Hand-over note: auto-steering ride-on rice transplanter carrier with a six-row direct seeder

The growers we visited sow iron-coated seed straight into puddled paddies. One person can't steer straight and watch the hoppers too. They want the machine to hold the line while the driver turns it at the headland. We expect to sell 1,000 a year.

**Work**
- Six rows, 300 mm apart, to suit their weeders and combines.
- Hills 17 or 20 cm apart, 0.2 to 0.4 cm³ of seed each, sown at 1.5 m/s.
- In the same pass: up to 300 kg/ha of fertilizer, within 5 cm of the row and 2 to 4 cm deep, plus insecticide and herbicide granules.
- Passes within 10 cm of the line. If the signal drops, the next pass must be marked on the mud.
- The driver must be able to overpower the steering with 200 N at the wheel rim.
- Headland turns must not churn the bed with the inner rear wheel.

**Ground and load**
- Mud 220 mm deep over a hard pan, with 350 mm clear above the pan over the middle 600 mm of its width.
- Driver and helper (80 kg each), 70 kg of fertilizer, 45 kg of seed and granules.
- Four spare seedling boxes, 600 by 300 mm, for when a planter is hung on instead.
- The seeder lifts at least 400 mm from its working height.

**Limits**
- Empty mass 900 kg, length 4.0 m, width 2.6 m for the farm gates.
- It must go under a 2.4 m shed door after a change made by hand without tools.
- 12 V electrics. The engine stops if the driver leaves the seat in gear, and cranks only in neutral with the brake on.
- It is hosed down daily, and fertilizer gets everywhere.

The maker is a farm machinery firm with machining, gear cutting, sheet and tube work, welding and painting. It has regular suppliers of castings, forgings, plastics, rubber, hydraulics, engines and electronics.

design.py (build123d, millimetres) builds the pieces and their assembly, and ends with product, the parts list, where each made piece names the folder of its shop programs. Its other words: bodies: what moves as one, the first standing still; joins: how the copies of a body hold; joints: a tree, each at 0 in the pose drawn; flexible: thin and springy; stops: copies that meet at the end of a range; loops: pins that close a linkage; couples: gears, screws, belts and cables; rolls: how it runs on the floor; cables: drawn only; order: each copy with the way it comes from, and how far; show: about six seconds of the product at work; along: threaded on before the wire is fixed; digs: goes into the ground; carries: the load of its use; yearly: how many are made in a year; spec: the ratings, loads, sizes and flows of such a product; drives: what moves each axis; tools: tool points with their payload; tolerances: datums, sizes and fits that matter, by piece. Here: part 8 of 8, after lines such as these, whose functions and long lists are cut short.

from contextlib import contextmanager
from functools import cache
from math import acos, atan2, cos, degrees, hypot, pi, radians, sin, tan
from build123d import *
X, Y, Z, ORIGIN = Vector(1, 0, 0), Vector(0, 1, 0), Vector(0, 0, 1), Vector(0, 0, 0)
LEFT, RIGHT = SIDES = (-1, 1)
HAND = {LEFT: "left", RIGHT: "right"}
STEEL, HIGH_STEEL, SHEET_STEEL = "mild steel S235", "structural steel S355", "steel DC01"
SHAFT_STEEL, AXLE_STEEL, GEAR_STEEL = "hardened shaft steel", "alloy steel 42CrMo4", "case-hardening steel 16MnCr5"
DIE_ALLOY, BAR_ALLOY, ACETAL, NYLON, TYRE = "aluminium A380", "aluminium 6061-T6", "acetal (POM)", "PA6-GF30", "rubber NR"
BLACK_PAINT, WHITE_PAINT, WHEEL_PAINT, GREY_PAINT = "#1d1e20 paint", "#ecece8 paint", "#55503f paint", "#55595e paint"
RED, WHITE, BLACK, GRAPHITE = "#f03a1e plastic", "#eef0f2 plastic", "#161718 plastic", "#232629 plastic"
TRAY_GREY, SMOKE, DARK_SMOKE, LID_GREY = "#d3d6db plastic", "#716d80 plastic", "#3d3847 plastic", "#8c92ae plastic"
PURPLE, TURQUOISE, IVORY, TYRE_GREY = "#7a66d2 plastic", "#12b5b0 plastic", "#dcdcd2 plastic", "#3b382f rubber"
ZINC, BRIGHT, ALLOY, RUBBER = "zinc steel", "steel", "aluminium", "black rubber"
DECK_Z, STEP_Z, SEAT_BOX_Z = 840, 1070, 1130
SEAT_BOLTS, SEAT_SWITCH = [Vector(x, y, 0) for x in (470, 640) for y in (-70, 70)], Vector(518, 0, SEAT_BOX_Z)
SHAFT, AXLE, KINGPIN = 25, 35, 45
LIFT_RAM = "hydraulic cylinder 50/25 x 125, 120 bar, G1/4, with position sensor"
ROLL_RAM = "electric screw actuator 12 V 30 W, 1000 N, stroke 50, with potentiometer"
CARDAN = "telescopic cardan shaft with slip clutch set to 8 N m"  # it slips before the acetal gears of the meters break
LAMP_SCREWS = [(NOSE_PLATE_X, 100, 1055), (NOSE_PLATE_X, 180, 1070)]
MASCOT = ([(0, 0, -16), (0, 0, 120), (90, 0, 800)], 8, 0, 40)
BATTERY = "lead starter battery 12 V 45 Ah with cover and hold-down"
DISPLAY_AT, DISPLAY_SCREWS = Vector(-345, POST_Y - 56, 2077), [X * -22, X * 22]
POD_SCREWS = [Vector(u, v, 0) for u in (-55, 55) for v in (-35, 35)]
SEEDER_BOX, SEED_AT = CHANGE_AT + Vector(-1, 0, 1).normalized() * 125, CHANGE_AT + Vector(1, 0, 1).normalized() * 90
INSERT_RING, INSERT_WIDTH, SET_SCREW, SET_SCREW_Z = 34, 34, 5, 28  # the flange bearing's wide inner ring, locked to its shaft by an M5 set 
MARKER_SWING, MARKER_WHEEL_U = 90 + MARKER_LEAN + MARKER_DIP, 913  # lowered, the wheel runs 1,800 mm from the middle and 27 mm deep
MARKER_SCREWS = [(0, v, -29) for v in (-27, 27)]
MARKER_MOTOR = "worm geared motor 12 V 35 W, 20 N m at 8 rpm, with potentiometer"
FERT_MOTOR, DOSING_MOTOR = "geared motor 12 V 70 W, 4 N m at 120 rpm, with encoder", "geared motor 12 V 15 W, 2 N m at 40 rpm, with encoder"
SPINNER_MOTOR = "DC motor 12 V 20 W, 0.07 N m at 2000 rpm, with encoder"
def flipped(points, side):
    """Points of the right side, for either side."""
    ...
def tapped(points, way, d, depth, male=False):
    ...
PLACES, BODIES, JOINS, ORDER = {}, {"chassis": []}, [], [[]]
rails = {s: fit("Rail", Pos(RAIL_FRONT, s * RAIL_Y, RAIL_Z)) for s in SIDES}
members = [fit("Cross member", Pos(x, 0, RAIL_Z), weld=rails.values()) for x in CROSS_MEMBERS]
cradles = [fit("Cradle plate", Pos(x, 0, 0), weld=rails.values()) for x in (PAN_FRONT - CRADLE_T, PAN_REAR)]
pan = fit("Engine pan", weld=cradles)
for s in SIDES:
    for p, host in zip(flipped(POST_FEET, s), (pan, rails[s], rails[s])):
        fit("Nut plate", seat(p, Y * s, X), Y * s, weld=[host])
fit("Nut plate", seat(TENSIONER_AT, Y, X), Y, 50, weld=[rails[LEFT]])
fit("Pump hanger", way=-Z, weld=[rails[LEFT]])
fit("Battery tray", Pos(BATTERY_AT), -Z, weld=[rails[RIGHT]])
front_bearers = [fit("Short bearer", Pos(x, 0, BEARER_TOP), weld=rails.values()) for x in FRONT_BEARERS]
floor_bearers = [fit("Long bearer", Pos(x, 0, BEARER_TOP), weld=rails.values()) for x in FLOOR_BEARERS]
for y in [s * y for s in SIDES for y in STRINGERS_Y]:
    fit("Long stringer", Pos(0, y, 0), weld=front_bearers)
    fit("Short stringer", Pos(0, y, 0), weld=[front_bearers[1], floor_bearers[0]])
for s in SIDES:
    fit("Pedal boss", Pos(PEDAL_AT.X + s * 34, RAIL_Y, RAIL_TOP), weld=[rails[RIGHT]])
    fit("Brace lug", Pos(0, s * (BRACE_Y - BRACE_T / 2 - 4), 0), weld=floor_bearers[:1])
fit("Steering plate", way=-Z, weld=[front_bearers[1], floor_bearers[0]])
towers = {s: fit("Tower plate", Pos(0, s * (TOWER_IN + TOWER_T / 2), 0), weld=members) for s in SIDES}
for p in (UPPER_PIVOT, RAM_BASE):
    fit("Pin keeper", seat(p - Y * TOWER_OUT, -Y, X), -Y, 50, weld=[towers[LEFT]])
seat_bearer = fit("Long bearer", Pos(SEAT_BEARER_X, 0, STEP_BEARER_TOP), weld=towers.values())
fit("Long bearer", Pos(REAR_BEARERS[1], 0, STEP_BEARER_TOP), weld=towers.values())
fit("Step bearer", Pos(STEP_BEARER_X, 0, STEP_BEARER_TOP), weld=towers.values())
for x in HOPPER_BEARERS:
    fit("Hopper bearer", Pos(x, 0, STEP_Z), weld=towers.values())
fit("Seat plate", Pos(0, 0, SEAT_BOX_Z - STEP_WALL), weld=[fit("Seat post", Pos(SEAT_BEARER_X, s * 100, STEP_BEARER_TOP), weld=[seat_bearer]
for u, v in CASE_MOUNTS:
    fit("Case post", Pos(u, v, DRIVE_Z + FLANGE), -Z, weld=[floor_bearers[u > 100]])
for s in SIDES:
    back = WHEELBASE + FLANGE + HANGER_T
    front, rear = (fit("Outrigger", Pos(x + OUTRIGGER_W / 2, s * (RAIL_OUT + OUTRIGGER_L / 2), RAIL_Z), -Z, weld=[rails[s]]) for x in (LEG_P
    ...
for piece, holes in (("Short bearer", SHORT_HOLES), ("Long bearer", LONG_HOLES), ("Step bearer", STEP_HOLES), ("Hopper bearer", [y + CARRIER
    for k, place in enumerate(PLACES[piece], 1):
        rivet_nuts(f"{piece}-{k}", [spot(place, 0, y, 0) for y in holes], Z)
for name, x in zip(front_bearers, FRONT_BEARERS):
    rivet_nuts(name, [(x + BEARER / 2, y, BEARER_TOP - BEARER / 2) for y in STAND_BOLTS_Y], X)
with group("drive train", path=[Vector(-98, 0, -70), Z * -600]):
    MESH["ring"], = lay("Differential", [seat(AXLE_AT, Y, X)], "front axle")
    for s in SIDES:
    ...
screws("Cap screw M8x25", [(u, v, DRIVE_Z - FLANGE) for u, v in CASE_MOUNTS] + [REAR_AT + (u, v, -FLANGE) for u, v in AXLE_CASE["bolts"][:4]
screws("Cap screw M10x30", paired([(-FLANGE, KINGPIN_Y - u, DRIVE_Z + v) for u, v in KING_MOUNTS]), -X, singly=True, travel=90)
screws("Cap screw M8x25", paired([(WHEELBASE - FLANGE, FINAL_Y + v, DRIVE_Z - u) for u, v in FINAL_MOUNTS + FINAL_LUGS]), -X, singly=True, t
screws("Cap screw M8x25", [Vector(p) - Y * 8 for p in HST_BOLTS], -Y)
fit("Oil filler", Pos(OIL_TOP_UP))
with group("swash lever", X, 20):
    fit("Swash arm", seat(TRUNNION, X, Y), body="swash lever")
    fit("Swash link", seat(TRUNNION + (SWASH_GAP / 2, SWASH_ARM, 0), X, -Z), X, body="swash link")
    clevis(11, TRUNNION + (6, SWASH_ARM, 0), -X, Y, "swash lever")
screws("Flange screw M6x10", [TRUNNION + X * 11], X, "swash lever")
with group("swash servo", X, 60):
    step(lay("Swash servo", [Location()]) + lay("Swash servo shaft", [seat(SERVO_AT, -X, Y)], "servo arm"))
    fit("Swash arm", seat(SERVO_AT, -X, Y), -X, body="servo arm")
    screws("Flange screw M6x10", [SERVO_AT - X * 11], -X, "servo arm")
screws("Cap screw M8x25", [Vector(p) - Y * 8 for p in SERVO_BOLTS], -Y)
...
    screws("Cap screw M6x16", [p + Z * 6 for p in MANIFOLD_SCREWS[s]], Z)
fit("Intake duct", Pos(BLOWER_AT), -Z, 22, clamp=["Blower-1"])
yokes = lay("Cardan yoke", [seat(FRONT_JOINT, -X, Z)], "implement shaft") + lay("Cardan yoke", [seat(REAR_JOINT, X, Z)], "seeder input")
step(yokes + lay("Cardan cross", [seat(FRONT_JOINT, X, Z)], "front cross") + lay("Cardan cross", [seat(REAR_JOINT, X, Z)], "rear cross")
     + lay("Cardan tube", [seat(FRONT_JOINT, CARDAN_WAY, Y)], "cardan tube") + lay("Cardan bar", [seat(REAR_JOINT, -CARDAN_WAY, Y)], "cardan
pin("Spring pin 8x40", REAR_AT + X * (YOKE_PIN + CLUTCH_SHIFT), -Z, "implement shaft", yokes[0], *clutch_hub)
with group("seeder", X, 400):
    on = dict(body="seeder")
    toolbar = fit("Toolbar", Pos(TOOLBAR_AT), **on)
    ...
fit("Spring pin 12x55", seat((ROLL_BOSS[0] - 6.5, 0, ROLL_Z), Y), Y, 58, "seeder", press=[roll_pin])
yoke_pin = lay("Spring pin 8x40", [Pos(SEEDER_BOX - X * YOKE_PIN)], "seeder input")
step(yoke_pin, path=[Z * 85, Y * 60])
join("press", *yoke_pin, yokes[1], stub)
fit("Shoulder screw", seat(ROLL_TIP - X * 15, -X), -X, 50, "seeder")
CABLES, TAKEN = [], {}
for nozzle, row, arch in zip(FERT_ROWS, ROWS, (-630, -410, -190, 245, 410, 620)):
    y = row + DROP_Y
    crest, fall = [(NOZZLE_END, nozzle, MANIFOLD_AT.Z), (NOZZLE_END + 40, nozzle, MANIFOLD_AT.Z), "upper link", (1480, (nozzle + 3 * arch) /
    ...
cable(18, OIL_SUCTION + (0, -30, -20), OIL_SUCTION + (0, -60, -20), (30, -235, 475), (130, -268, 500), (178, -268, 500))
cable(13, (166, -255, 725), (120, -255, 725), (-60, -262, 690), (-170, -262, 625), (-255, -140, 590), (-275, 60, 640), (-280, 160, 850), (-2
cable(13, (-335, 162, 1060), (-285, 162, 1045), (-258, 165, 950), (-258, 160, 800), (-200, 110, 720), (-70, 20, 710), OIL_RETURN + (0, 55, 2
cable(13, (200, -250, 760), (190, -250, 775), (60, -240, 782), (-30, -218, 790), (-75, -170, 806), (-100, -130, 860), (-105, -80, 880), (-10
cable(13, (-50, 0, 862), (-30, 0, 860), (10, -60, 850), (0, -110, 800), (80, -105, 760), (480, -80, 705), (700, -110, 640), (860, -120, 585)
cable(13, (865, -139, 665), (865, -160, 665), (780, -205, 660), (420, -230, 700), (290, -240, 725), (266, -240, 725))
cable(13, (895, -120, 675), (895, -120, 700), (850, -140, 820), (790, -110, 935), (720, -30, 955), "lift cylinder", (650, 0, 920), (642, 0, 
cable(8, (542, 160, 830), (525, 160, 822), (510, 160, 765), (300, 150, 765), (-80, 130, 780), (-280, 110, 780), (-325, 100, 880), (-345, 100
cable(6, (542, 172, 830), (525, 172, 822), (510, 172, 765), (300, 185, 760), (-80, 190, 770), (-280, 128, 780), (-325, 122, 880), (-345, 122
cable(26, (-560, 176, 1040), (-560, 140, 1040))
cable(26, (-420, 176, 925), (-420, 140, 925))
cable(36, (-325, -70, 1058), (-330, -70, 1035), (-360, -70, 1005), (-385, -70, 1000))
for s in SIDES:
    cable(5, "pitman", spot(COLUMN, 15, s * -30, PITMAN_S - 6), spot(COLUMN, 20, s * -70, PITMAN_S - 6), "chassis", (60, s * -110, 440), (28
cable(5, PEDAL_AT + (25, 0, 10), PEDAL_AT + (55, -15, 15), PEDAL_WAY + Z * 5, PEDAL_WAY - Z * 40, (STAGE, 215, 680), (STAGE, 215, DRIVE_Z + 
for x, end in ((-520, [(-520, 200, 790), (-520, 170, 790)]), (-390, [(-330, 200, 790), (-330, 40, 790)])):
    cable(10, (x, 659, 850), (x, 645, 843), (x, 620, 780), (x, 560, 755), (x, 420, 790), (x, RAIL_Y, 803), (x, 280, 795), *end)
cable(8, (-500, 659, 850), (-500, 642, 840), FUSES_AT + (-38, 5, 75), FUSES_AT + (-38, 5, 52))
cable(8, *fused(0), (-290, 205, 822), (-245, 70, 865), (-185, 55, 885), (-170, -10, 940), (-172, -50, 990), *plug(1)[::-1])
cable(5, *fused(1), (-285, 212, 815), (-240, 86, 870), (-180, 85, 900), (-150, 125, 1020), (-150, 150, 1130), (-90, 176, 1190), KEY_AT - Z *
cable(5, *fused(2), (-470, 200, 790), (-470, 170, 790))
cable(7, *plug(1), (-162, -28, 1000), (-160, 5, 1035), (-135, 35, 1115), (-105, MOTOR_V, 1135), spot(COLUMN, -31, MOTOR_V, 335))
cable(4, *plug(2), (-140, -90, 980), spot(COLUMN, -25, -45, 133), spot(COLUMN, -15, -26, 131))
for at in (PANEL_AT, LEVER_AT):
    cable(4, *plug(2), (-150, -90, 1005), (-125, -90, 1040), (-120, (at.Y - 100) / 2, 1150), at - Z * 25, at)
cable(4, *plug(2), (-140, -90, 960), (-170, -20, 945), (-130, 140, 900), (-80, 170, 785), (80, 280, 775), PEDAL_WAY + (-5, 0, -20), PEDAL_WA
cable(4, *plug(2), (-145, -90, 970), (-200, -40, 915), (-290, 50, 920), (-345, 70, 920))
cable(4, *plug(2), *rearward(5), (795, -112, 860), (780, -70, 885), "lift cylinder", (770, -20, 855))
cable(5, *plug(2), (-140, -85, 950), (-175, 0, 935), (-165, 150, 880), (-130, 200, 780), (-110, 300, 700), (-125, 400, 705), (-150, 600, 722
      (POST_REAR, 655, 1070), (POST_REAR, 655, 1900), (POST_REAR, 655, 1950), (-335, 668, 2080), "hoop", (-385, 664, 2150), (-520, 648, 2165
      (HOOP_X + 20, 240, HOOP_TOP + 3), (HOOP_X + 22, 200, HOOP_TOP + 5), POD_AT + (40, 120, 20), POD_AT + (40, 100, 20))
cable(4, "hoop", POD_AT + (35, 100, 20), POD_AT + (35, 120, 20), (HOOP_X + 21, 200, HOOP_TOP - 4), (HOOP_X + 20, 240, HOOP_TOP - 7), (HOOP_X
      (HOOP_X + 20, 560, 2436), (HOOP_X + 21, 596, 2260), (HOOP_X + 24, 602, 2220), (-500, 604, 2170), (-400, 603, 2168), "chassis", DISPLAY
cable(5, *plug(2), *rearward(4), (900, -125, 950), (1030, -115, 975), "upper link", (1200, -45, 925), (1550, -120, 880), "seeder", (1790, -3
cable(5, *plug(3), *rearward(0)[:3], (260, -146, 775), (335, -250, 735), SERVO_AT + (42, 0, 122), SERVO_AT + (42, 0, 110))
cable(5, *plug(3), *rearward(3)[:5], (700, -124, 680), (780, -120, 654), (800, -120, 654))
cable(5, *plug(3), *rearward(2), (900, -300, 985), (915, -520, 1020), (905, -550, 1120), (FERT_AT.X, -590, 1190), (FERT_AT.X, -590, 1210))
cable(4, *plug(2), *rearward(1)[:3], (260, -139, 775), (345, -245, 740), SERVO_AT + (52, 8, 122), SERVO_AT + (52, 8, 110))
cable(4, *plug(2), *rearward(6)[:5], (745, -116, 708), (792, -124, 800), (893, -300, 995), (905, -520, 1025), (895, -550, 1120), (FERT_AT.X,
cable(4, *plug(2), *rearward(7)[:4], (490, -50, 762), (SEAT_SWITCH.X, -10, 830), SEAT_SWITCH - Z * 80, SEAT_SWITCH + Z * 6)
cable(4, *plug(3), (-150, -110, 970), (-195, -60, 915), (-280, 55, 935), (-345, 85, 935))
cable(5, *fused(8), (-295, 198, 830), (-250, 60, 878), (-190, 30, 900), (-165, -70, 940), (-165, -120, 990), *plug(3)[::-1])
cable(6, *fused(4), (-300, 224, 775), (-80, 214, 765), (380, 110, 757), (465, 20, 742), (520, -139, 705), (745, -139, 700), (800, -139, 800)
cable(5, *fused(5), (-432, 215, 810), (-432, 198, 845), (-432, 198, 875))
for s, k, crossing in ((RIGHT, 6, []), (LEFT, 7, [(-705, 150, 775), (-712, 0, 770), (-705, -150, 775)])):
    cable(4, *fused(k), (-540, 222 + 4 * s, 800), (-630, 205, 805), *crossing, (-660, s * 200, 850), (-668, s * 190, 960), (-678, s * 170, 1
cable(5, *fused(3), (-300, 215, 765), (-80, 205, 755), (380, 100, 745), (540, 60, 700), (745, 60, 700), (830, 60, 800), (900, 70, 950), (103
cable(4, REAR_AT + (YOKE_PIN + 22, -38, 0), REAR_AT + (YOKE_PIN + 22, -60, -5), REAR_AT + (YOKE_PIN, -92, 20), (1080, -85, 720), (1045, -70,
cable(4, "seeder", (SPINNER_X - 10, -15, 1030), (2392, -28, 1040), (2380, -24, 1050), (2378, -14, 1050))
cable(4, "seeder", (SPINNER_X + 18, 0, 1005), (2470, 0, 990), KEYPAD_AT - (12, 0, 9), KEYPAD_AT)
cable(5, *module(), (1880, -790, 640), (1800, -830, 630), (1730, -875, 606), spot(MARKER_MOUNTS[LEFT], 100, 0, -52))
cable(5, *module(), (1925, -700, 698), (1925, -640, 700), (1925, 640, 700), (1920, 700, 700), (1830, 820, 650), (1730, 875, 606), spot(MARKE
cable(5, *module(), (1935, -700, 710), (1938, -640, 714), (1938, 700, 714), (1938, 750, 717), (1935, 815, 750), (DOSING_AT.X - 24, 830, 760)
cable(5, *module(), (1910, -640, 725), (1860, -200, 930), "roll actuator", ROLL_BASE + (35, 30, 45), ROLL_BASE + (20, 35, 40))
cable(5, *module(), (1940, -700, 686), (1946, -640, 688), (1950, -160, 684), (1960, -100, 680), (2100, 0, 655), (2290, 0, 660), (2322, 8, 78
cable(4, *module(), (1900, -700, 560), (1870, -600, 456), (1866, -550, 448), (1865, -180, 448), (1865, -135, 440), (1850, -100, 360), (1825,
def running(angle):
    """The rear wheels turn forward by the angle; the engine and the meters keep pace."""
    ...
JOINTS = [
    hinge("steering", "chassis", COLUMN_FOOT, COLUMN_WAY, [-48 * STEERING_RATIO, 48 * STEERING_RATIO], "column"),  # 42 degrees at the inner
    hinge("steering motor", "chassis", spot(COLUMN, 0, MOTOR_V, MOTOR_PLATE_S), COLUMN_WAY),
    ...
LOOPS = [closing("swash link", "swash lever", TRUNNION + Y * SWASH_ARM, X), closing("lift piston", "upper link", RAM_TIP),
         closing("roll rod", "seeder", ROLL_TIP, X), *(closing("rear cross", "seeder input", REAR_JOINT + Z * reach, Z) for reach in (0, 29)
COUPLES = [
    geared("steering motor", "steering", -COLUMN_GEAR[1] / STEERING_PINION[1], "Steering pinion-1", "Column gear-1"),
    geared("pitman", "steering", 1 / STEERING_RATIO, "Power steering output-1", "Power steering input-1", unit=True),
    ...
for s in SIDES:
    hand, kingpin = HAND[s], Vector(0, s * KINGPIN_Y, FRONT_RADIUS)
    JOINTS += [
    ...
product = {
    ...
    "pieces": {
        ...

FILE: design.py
        "Long pivot pin": {"folder": "long_pivot_pin", "material": SHAFT_STEEL, "finish": ZINC},
        "Short pivot pin": {"folder": "short_pivot_pin", "material": SHAFT_STEEL, "finish": ZINC},
        "Ram pin": {"folder": "ram_pin", "material": SHAFT_STEEL, "finish": ZINC},
        "Lift cylinder": {"bought": LIFT_RAM, "finish": BLACK_PAINT, "grams": 3600},
        "Lift piston rod": {"bought": LIFT_RAM, "finish": "chrome", "grams": 1300},
        "Lift valve": {"bought": "three-position solenoid valve 12 V 20 W, polarity switched, with relief and lock valve, G1/4", "finish": ALLOY, "grams": 950},
        "Hitch cheek": {"folder": "hitch_cheek", "material": HIGH_STEEL, "finish": BLACK_PAINT},
        "Hitch front plate": {"folder": "hitch_front_plate", "material": STEEL, "finish": BLACK_PAINT},
        "Hitch rear plate": {"folder": "hitch_rear_plate", "material": STEEL, "finish": BLACK_PAINT},
        "Roll boss": {"folder": "roll_boss", "material": STEEL, "finish": BLACK_PAINT},
        "Roll pin": {"folder": "roll_pin", "material": HIGH_STEEL, "finish": WHITE_PAINT},
        "Actuator stud": {"folder": "actuator_stud", "material": STEEL, "finish": BLACK_PAINT},
        "Shoulder screw": {"bought": "shoulder screw ISO 7379 12x30 M10, thread lock", "finish": "blackened steel", "grams": 50, "threads": tapped([Z * -30], -Z, 10, 16, male=True)},
        "Roll actuator": {"bought": ROLL_RAM, "finish": GREY_PAINT, "grams": 1200},
        "Roll actuator rod": {"bought": ROLL_RAM, "finish": "chrome", "grams": 250},
        "Cardan yoke": {"bought": CARDAN, "finish": BLACK_PAINT, "grams": 450},
        "Cardan cross": {"bought": CARDAN, "finish": BRIGHT, "grams": 150},
        "Cardan tube": {"bought": CARDAN, "finish": BLACK_PAINT, "grams": 1300},
        "Cardan bar": {"bought": CARDAN, "finish": BRIGHT, "grams": 1100},
        "Front deck": {"folder": "front_deck", "material": "PP", "finish": WHITE},
        "Floor deck": {"folder": "floor_deck", "material": "PP", "finish": WHITE},
        "Rear step": {"folder": "rear_step", "material": "PP", "finish": WHITE},
        "Hood": {"folder": "hood", "material": "PP", "finish": RED},
        "Front grille": {"folder": "front_grille", "material": "PP", "finish": BLACK},
        "Left head lamp": {"bought": "LED head lamp 12 V 15 W, left", "finish": "#dfe6ee plastic", "grams": 350, "threads": tapped(flipped(LAMP_SCREWS, LEFT), -X, 5, 12)},
        "Right head lamp": {"bought": "LED head lamp 12 V 15 W, right", "finish": "#dfe6ee plastic", "grams": 350, "threads": tapped(LAMP_SCREWS, -X, 5, 12)},
        "Nose plate": {"folder": "nose_plate", "material": STEEL, "finish": BLACK_PAINT},
        "Left side grille": {"folder": "left_side_grille", "material": "PP", "finish": BLACK},
        "Right side grille": {"folder": "right_side_grille", "material": "PP", "finish": BLACK},
        "Grille bracket": {"folder": "grille_bracket", "material": STEEL, "finish": BLACK_PAINT},
        "Cowl": {"folder": "cowl", "material": "PP", "finish": GRAPHITE},
        "Dash": {"folder": "dash", "material": "PP", "finish": "#3b424b plastic"},
        "Seat": {"bought": "vinyl pan seat on a steel base, with presence switch", "finish": "#25272b plastic", "grams": 6500, "threads": tapped([p + Z * SEAT_BOX_Z for p in SEAT_BOLTS], Z, 8, 20)},
        "Centre sight rod": {"folder": "centre_sight_rod", "material": STEEL, "finish": BLACK_PAINT, "threads": tapped([MASCOT[0][0]], Z, 8, 40, male=True)},
        "Sight knob": {"bought": "push-on taper knob for 8 mm rod", "finish": BLACK, "grams": 45, "material": "rubber EPDM"},
        "Lever grip": {"bought": "push-on lever grip for 12 mm rod", "finish": BLACK, "grams": 75, "material": "rubber EPDM"},
        "Sight tip": {"bought": "push-on end cap for 8 mm rod", "finish": RED, "grams": 8, "material": "rubber EPDM"},
        "Battery tray": {"folder": "battery_tray", "material": STEEL, "finish": BLACK_PAINT},
        "Battery": {"bought": BATTERY, "finish": "#b8bdc4 plastic", "grams": 12500},
        "Fuse box": {"bought": "sealed fuse and relay box 12 V: 60 A link, 70 A main relay, four micro relays, seven blade fuses", "finish": BLACK, "grams": 380},
        "Battery cover": {"bought": BATTERY, "finish": BLACK, "grams": 300},
        "Right post": {"folder": "right_post", "material": HIGH_STEEL, "finish": BLACK_PAINT},
        "Left post": {"folder": "left_post", "material": HIGH_STEEL, "finish": BLACK_PAINT},
        "Post stay": {"folder": "post_stay", "material": HIGH_STEEL, "finish": BLACK_PAINT},
        "Post foot": {"folder": "post_foot", "material": HIGH_STEEL, "finish": BLACK_PAINT},
        "Tray arm": {"folder": "tray_arm", "material": STEEL, "finish": BLACK_PAINT},
        "Arm gusset": {"folder": "arm_gusset", "material": STEEL, "finish": BLACK_PAINT},
        "Tray loop": {"folder": "tray_loop", "material": STEEL, "finish": BLACK_PAINT},
        "Upright bar": {"folder": "upright_bar", "material": STEEL, "finish": BLACK_PAINT},
        "Box holder": {"folder": "box_holder", "material": STEEL, "finish": ZINC},
        "Holder wire": {"folder": "holder_wire", "material": STEEL, "finish": ZINC},
        "Rack link": {"folder": "rack_link", "material": STEEL, "finish": BLACK_PAINT},
        "Rack rail": {"folder": "rack_rail", "material": STEEL, "finish": BLACK_PAINT},
        "Seedling tray": {"folder": "seedling_tray", "material": "PP", "finish": TRAY_GREY},
        "Hoop hinge": {"folder": "hoop_hinge", "material": STEEL, "finish": BLACK_PAINT},
        "Hoop rest": {"folder": "hoop_rest", "material": STEEL, "finish": BLACK_PAINT},
        "Hinge washer": {"bought": "nylon washer 8.4x20x2", "finish": BLACK, "grams": 0.6, "material": "PA6"},
        "Lock pin": {"bought": "stainless ball detent pin 8x40 with knob", "finish": "stainless steel", "grams": 45},
        "Display shelf": {"folder": "display_shelf", "material": STEEL, "finish": BLACK_PAINT},
        "Antenna hoop": {"folder": "antenna_hoop", "material": STEEL, "finish": BLACK_PAINT},
        "Hoop stay": {"folder": "hoop_stay", "material": STEEL, "finish": "#b9bcc0 paint"},
        "Pod plate": {"folder": "pod_plate", "material": STEEL, "finish": BLACK_PAINT},
        "Receiver base": {"bought": "GNSS receiver with inertial sensor, CAN, 12 V 4 W, IP67", "finish": BLACK, "grams": 900, "threads": tapped(POD_SCREWS, Z, 6, 12)},
        "Receiver dome": {"bought": "GNSS receiver with inertial sensor, CAN, 12 V 4 W, IP67", "finish": RED, "grams": 300},
        "Guidance display": {"bought": "guidance display with buzzer, CAN, 12 V 3 W", "finish": BLACK, "grams": 400, "threads": tapped(DISPLAY_SCREWS, Z, 5, 12)},
        "Basket rail": {"folder": "basket_rail", "material": STEEL, "finish": ZINC},
        "Basket rib": {"folder": "basket_rib", "material": STEEL, "finish": ZINC},

        "Basket floor": {"folder": "basket_floor", "material": STEEL, "finish": ZINC},
        "Basket plate": {"folder": "basket_plate", "material": STEEL, "finish": ZINC},
        "Sight lug": {"folder": "sight_lug", "material": STEEL, "finish": BLACK_PAINT},
        "Side sight rod": {"folder": "side_sight_rod", "material": STEEL, "finish": ZINC},
        "Left seed meter half": {"folder": "left_seed_meter_half", "material": NYLON, "finish": IVORY},
        "Right seed meter half": {"folder": "right_seed_meter_half", "material": NYLON, "finish": IVORY},
        "Left fertilizer meter half": {"folder": "left_fertilizer_meter_half", "material": NYLON, "finish": BLACK},
        "Right fertilizer meter half": {"folder": "right_fertilizer_meter_half", "material": NYLON, "finish": BLACK},
        "Seed roller": {"folder": "seed_roller", "material": ACETAL, "finish": "#c98a3a plastic"},
        "Roller retainer": {"bought": "push-on shaft retainer 20", "finish": ZINC, "grams": 4},
        "Cell slide": {"folder": "cell_slide", "material": ACETAL, "finish": WHITE},
        "Thumb screw": {"bought": "stainless knurled thumb screw M4x8", "finish": "stainless steel", "grams": 6, "threads": tapped([ORIGIN], -Z, 4, 8, male=True)},
        "Fertilizer roller": {"folder": "fertilizer_roller", "material": ACETAL, "finish": WHITE},
        "Cut-off brush": {"bought": "nylon strip brush 6x20x43", "finish": "#c9b06a plastic", "grams": 5, "material": "PA6"},
        "Meter window": {"folder": "meter_window", "material": "PC", "finish": "#aab0b0 plastic"},
        "Fertilizer hopper": {"folder": "fertilizer_hopper", "material": "PP", "finish": SMOKE},
        "Seed hopper": {"folder": "seed_hopper", "material": "PP", "finish": DARK_SMOKE},
        "Insecticide hopper": {"folder": "insecticide_hopper", "material": "PP", "finish": PURPLE},
        "Herbicide hopper": {"folder": "herbicide_hopper", "material": "PP", "finish": "#74666f plastic"},
        "Fertilizer lid": {"folder": "fertilizer_lid", "material": "PP", "finish": LID_GREY},
        "Seed lid": {"folder": "seed_lid", "material": "PP", "finish": "#565a78 plastic"},
        "Insecticide lid": {"folder": "insecticide_lid", "material": "PP", "finish": "#8f82e0 plastic"},
        "Herbicide lid": {"folder": "herbicide_lid", "material": "PP", "finish": SMOKE},
        "Lid clip": {"bought": "stainless spring edge clip for 6 mm", "finish": "stainless steel", "grams": 2.5, "flexible": True},
        "Drain cap": {"bought": "push-on rubber cap 30", "finish": RUBBER, "grams": 5, "material": "rubber EPDM"},
        "Air manifold": {"folder": "air_manifold", "material": STEEL, "finish": BLACK_PAINT},
        "Air nozzle": {"folder": "air_nozzle", "material": STEEL, "finish": BLACK_PAINT},
        "Pipe saddle": {"bought": "rubber branch saddle for pipe 28, with funnel mouth", "finish": RUBBER, "grams": 10, "material": "rubber EPDM"},
        "Meter carrier": {"folder": "meter_carrier", "material": STEEL, "finish": BLACK_PAINT},
        "Fertilizer shaft": {"folder": "fertilizer_shaft", "material": "stainless steel 304", "finish": "stainless steel"},
        "Fertilizer motor": {"bought": FERT_MOTOR, "finish": BLACK_PAINT, "grams": 1400},
        "Fertilizer motor shaft": {"bought": FERT_MOTOR, "finish": BRIGHT, "grams": 100},
        "Blower": {"bought": "radial blower 12 V 120 W", "finish": WHITE, "grams": 2600},
        "Intake duct": {"bought": "rubber intake elbow 84 with hose clip", "finish": RUBBER, "grams": 600, "material": "rubber EPDM"},
        "Residue box": {"bought": "fertilizer recovery canister with hose", "finish": WHITE, "grams": 900, "material": "HDPE"},
        "Splash flap": {"folder": "splash_flap", "material": "rubber EPDM", "finish": RUBBER},
        "Toolbar": {"folder": "toolbar", "material": STEEL, "finish": WHITE_PAINT},
        "Headstock": {"folder": "headstock", "material": HIGH_STEEL, "finish": WHITE_PAINT},
        "Headstock rib": {"folder": "headstock_rib", "material": HIGH_STEEL, "finish": WHITE_PAINT},
        "Row arm": {"folder": "row_arm", "material": STEEL, "finish": WHITE_PAINT},
        "Side plate": {"folder": "side_plate", "material": STEEL, "finish": WHITE_PAINT},
        "Depth tube": {"folder": "depth_tube", "material": STEEL, "finish": WHITE_PAINT},
        "Depth socket": {"folder": "depth_socket", "material": STEEL, "finish": WHITE_PAINT},
        "Depth post": {"folder": "depth_post", "material": HIGH_STEEL, "finish": WHITE_PAINT},
        "Seed shield": {"folder": "seed_shield", "material": SHEET_STEEL, "finish": "#5d5b52 paint"},
        "Opener pipe": {"folder": "opener_pipe", "material": STEEL, "finish": WHITE_PAINT},
        "Guard bracket": {"folder": "guard_bracket", "material": STEEL, "finish": WHITE_PAINT},
        "Guard plate": {"folder": "guard_plate", "material": STEEL, "finish": WHITE_PAINT},
        "Side guard": {"folder": "side_guard", "material": HIGH_STEEL, "finish": WHITE_PAINT},
        "Former stay": {"folder": "former_stay", "material": STEEL, "finish": WHITE_PAINT},
        "Groove former": {"folder": "groove_former", "material": STEEL, "finish": WHITE_PAINT},
        "Mud guard": {"folder": "mud_guard", "material": SHEET_STEEL, "finish": WHITE_PAINT},
        "Float hanger": {"folder": "float_hanger", "material": STEEL, "finish": WHITE_PAINT},
        "Float bracket": {"folder": "float_bracket", "material": "stainless steel 304", "finish": "stainless steel"},
        "Float strap": {"folder": "float_strap", "material": "stainless steel 304", "finish": "stainless steel"},
        "Float": {"folder": "float", "material": "HDPE", "finish": TURQUOISE},
        "Float nut": {"bought": "closed and sealed slotted-body rivet nut M6 for plastics, hole 9", "finish": "stainless steel", "grams": 5, "threads": tapped([Z * -5], -Z, 6, 11)},
        "Float sensor": {"bought": "ultrasonic float height sensor 5 V, IP67", "finish": BLACK, "grams": 80},
        "Seeder drive shaft": {"folder": "seeder_drive_shaft", "material": SHAFT_STEEL, "finish": ZINC},
        "Change shaft": {"folder": "change_shaft", "material": "stainless steel 304", "finish": "stainless steel"},
        "Seed shaft": {"folder": "seed_shaft", "material": "stainless steel 304", "finish": "stainless steel"},
        "Drive gear": {"folder": "drive_gear", "material": ACETAL, "finish": WHITE},
        "Change gear": {"folder": "change_gear", "material": ACETAL, "finish": WHITE},
        "Meter gear": {"folder": "meter_gear", "material": ACETAL, "finish": IVORY},
        "Flange bearing": {"bought": "sealed two-bolt flange ball bearing, bore 25, holes 76", "finish": ZINC, "grams": 330},
        "Flange bearing ring": {"bought": "sealed two-bolt flange ball bearing, bore 25, holes 76", "finish": BRIGHT, "grams": 110,
                                "threads": tapped([(SHAFT / 2, 0, SET_SCREW_Z)], X, SET_SCREW, (INSERT_RING - SHAFT) / 2)},
        "Set screw M5x5": {"bought": "ISO4026 M5x5", "finish": "blackened steel"},
        "Hexagon bearing inner ring": {"bought": "sealed ball bearing 24x6 with hexagon bore 12", "finish": BRIGHT, "grams": 6},
        "Hexagon bearing outer ring": {"bought": "sealed ball bearing 24x6 with hexagon bore 12", "finish": BRIGHT, "grams": 6},
        "Gear cover": {"folder": "gear_cover", "material": "ASA", "finish": WHITE},
        "Gear guard": {"folder": "gear_guard", "material": "ASA", "finish": WHITE},
        "Module cover": {"folder": "module_cover", "material": "ASA", "finish": WHITE},
        "Implement module": {"bought": "potted CAN motor driver module, five bridges of 8 A and two coil outputs, with tilt sensor, 12 V", "finish": BLACK, "grams": 380},
        "Dosing post": {"folder": "dosing_post", "material": STEEL, "finish": WHITE_PAINT},
        "Dosing rail": {"folder": "dosing_rail", "material": STEEL, "finish": WHITE_PAINT},
        "Dosing block": {"folder": "dosing_block", "material": BAR_ALLOY, "finish": ALLOY},
        "Dosing shaft": {"folder": "dosing_shaft", "material": ACETAL, "finish": IVORY},
        "Dosing motor": {"bought": DOSING_MOTOR, "finish": BLACK, "grams": 550},
        "Dosing motor shaft": {"bought": DOSING_MOTOR, "finish": BRIGHT, "grams": 40},
        "Marker bracket": {"folder": "marker_bracket", "material": STEEL, "finish": WHITE_PAINT},
        "Marker motor": {"bought": MARKER_MOTOR, "finish": "#b9bcb8 paint", "grams": 1200, "threads": tapped(MARKER_SCREWS, -Z, 6, 12)},
        "Marker motor shaft": {"bought": MARKER_MOTOR, "finish": ZINC, "grams": 280, "threads": tapped([Z * 15], -Z, 8, 10)},
        "Marker arm": {"folder": "marker_arm", "material": HIGH_STEEL, "finish": ZINC},
        "Marker gusset": {"folder": "marker_gusset", "material": STEEL, "finish": ZINC},
        "Marker wheel": {"folder": "marker_wheel", "material": "PP", "finish": RED},
        "Shaft retainer": {"bought": "push-on shaft retainer 10", "finish": ZINC, "grams": 3},
        "Spreader stay": {"folder": "spreader_stay", "material": HIGH_STEEL, "finish": WHITE_PAINT},
        "Spreader plate": {"folder": "spreader_plate", "material": STEEL, "finish": WHITE_PAINT},
        "Spreader housing": {"folder": "spreader_housing", "material": "ASA", "finish": WHITE},
        "Spreader keypad": {"bought": "self-adhesive membrane keypad 280x42", "finish": BLACK, "grams": 25, "material": "PC"},
        "Granule shutter": {"bought": "spring-closed solenoid shutter for granules 12 V 10 W, bore 14, with drop tube", "finish": BLACK, "grams": 180},
        "Spinner motor": {"bought": SPINNER_MOTOR, "finish": ZINC, "grams": 300},
        "Spinner motor shaft": {"bought": SPINNER_MOTOR, "finish": BRIGHT, "grams": 60},
        "Spinner disc": {"folder": "spinner_disc", "material": ACETAL, "finish": BLACK},
        "Button screw M5x8": {"bought": "ISO7380 M5x8", "finish": ZINC},
        "Button screw M5x12": {"bought": "ISO7380 M5x12", "finish": ZINC},
        "Button screw M6x12": {"bought": "ISO7380 M6x12", "finish": ZINC},
        "Button screw M6x16": {"bought": "ISO7380 M6x16", "finish": ZINC},
        "Cap screw M3x6": {"bought": "ISO4762 M3x6", "finish": ZINC},
        "Cap screw M5x80": {"bought": "ISO4762 M5x80", "finish": ZINC},
        "Cap screw M6x12": {"bought": "ISO4762 M6x12", "finish": ZINC},
        "Cap screw M6x16": {"bought": "ISO4762 M6x16", "finish": ZINC},
        "Cap screw M6x35": {"bought": "ISO4762 M6x35", "finish": ZINC},
        "Cap screw M6x40": {"bought": "ISO4762 M6x40", "finish": ZINC},
        "Cap screw M6x100": {"bought": "ISO4762 M6x100", "finish": ZINC},
        "Cap screw M6x110": {"bought": "ISO4762 M6x110", "finish": ZINC},
        "Cap screw M6x120": {"bought": "ISO4762 M6x120", "finish": ZINC},
        "Cap screw M8x16": {"bought": "ISO4762 M8x16", "finish": ZINC},
        "Cap screw M8x25": {"bought": "ISO4762 M8x25", "finish": ZINC},
        "Cap screw M8x35": {"bought": "ISO4762 M8x35", "finish": ZINC},
        "Cap screw M8x50": {"bought": "ISO4762 M8x50", "finish": ZINC},
        "Cap screw M8x90": {"bought": "ISO4762 M8x90", "finish": ZINC},
        "Cap screw M10x30": {"bought": "ISO4762 M10x30", "finish": ZINC},
        "Cap screw M12x40": {"bought": "ISO4762 M12x40", "finish": ZINC},
    },
    "bodies": BODIES,
    "joins": JOINS,
    "joints": JOINTS,
    "loops": LOOPS,
    "couples": COUPLES,
    "rolls": {"along": [-1, 0, 0], "driven_by": "left rear wheel",  # the front wheels roll too, geared to the same ground speed
              "wheels": [[f"{HAND[s]} rear wheel", f"Rear tyre-{k + 1}"] for k, s in enumerate(SIDES)]},
    "drives": [
        {"joint": "crankshaft", "by": ["Engine-1", "Engine crankshaft-1"], "rated": 45, "peak": 50, "speed": 19200},
        {"joint": "left rear wheel", "by": ["Hydrostatic unit-1", "Hydrostatic motor shaft-1"], "rated": 1500, "peak": 2400, "speed": 210, "brake": True},  # shared by all four wheels
        {"joint": "steering", "by": ["Steering motor-1", "Steering motor shaft-1"], "rated": 18, "peak": 30, "speed": 180},
        {"joint": "swash", "by": ["Swash servo-1", "Swash servo shaft-1"], "rated": 6, "peak": 10, "speed": 30, "brake": True},
        {"joint": "lift", "by": ["Lift cylinder-1", "Lift piston rod-1"], "rated": 2400, "peak": 2900, "speed": 13, "brake": True},
        {"joint": "implement roll", "by": ["Roll actuator-1", "Roll actuator rod-1"], "rated": 160, "peak": 200, "speed": 5, "brake": True},
        {"joint": "fertilizer shaft", "by": ["Fertilizer motor-1", "Fertilizer motor shaft-1"], "rated": 4, "peak": 8, "speed": 720},
        {"joint": "dosing shaft", "by": ["Dosing motor-1", "Dosing motor shaft-1"], "rated": 2, "peak": 4, "speed": 240},
        {"joint": "spinner", "by": ["Spinner motor-1", "Spinner motor shaft-1"], "rated": 0.07, "peak": 0.2, "speed": 12000},
        *({"joint": f"{HAND[s]} marker", "by": [f"Marker motor-{k + 1}", f"Marker motor shaft-{k + 1}"], "rated": 20, "peak": 35, "speed": 45, "brake": True} for k, s in enumerate(SIDES)),
    ],
    "tools": [{"on": "Toolbar-1", "at": SEED_AT + Z * 170, "payload_kg": 45}],  # coated seed and granules
    "stops": [{"joint": name, "at": 0, "between": [f"Clevis pin 8x66-{2 * k + 2}", f"Float hanger-{k + 1}"]} for k, name in enumerate(FLOATS)]
             + [{"joint": "hoop", "at": angle, "between": ["Antenna hoop-1", f"Hoop rest-{k}"]} for k, angle in enumerate((0, 180), 1)],
    "digs": [f"{piece}-{k + 1}" for piece in ("Opener pipe", "Groove former", "Marker wheel") for k in range(len(PLACES[piece]))],
    # Supply: battery 12 V 45 Ah, charged by the engine's 40 A alternator; unfused 22 mm2 leads to the starter and the block. Other cables are multi-core, with their return.
    # Fuse box, 60 A link: the key switch and stop button work its main relay, which cuts every drive and the engine's fuel solenoid.
    #     Its fuses feed the key switch (5 A), the engine (20 A), the controller's J1 (20 A) and the implement module (15 A), and through
    #     a relay each the blower (15 A), the fan (10 A) and the lamps (5 A); a fourth relay lies in the starter's lead. Sowing draws about 35 A.
    # 5 V, 0.5 A: the controller's LM2937, for its processor, the CAN transceiver and the sensors. The three plugs differ in size.
    # J1, 12 ways: supply, 16 A on four contacts a pole; steering motor, 5 A, on a transistor bridge with a gate driver, whose shunt holds it to 9 A.
    # J2, 16 ways: inputs for the steering encoder, travel lever, brake switch, seat switch, engine speed, lift position, swash position and fertilizer encoder;
    #     CAN for the engine's governor, whose speed follows the travel lever, and for the implement module; CAN and 12 V (2 A fuse) for the panel, receiver and display.
    # J3, 14 ways: swash servo and lift valve, 1.7 A each, on DRV8871 bridges; on low-side transistors the fertilizer motor (6 A, two contacts, 10 A fuse),
    #     the four relays' coils and the fuel solenoid. So the engine, and with it all travel, stops when the controller fails or the seat is left in gear,
    #     and it cranks only with the swash plate in neutral and the brake down.
    # Implement module, five bridges of 8 A: marker motors 3 A each, roll actuator 2.5 A, dosing motor 1.3 A, spinner 1.7 A;
    #     two coil outputs of 0.8 A for the implement clutch and the granule shutter; it reads the motors' sensors, the float's and the keypad.
    "cables": CABLES,  # hoses and Bowden cables stand among them
    "order": ORDER[0],
    "show": [
        {"move": {**running(240), "swash": 15, "travel lever": -15, "steering": 30, "lift": 0, "implement roll": 2}, "seconds": 1.5, "steady": True},
        {"move": {**running(400), "swash": 0, "travel lever": 0, "steering": 0, "lift": 0, "implement roll": -2}, "seconds": 1, "steady": True},
        {"move": {"lift": 35, "implement roll": 0, "right marker": MARKER_SWING}, "seconds": 1.3},
        {"move": {"steering": 400}, "seconds": 1},
        {"move": {"steering": 0, "lift": 0, "left marker": MARKER_SWING}, "seconds": 1.5},
    ],
    "carries": [{"on": ["Seat-1"], "newtons": 800}, {"on": ["Floor deck-1"], "newtons": 800}, {"on": ["Fertilizer hopper-1"], "newtons": 700},
                {"on": ["Seed hopper-1", "Seed hopper-2"], "newtons": 360}],
    # The halves of each case are bolted round a mandrel in their bearing seats, reamed through for the dowels, and kept as a pair.
    "tolerances": {"together": [["Upper gear case", "Lower gear case"], ["King case", "King case cover"],
                                *([f"{case} case half"] * 2 for case in ("Axle", "Final", "Knuckle", "Bevel"))]},
    "spec": {"grams": 780000, "volts": 12},
}
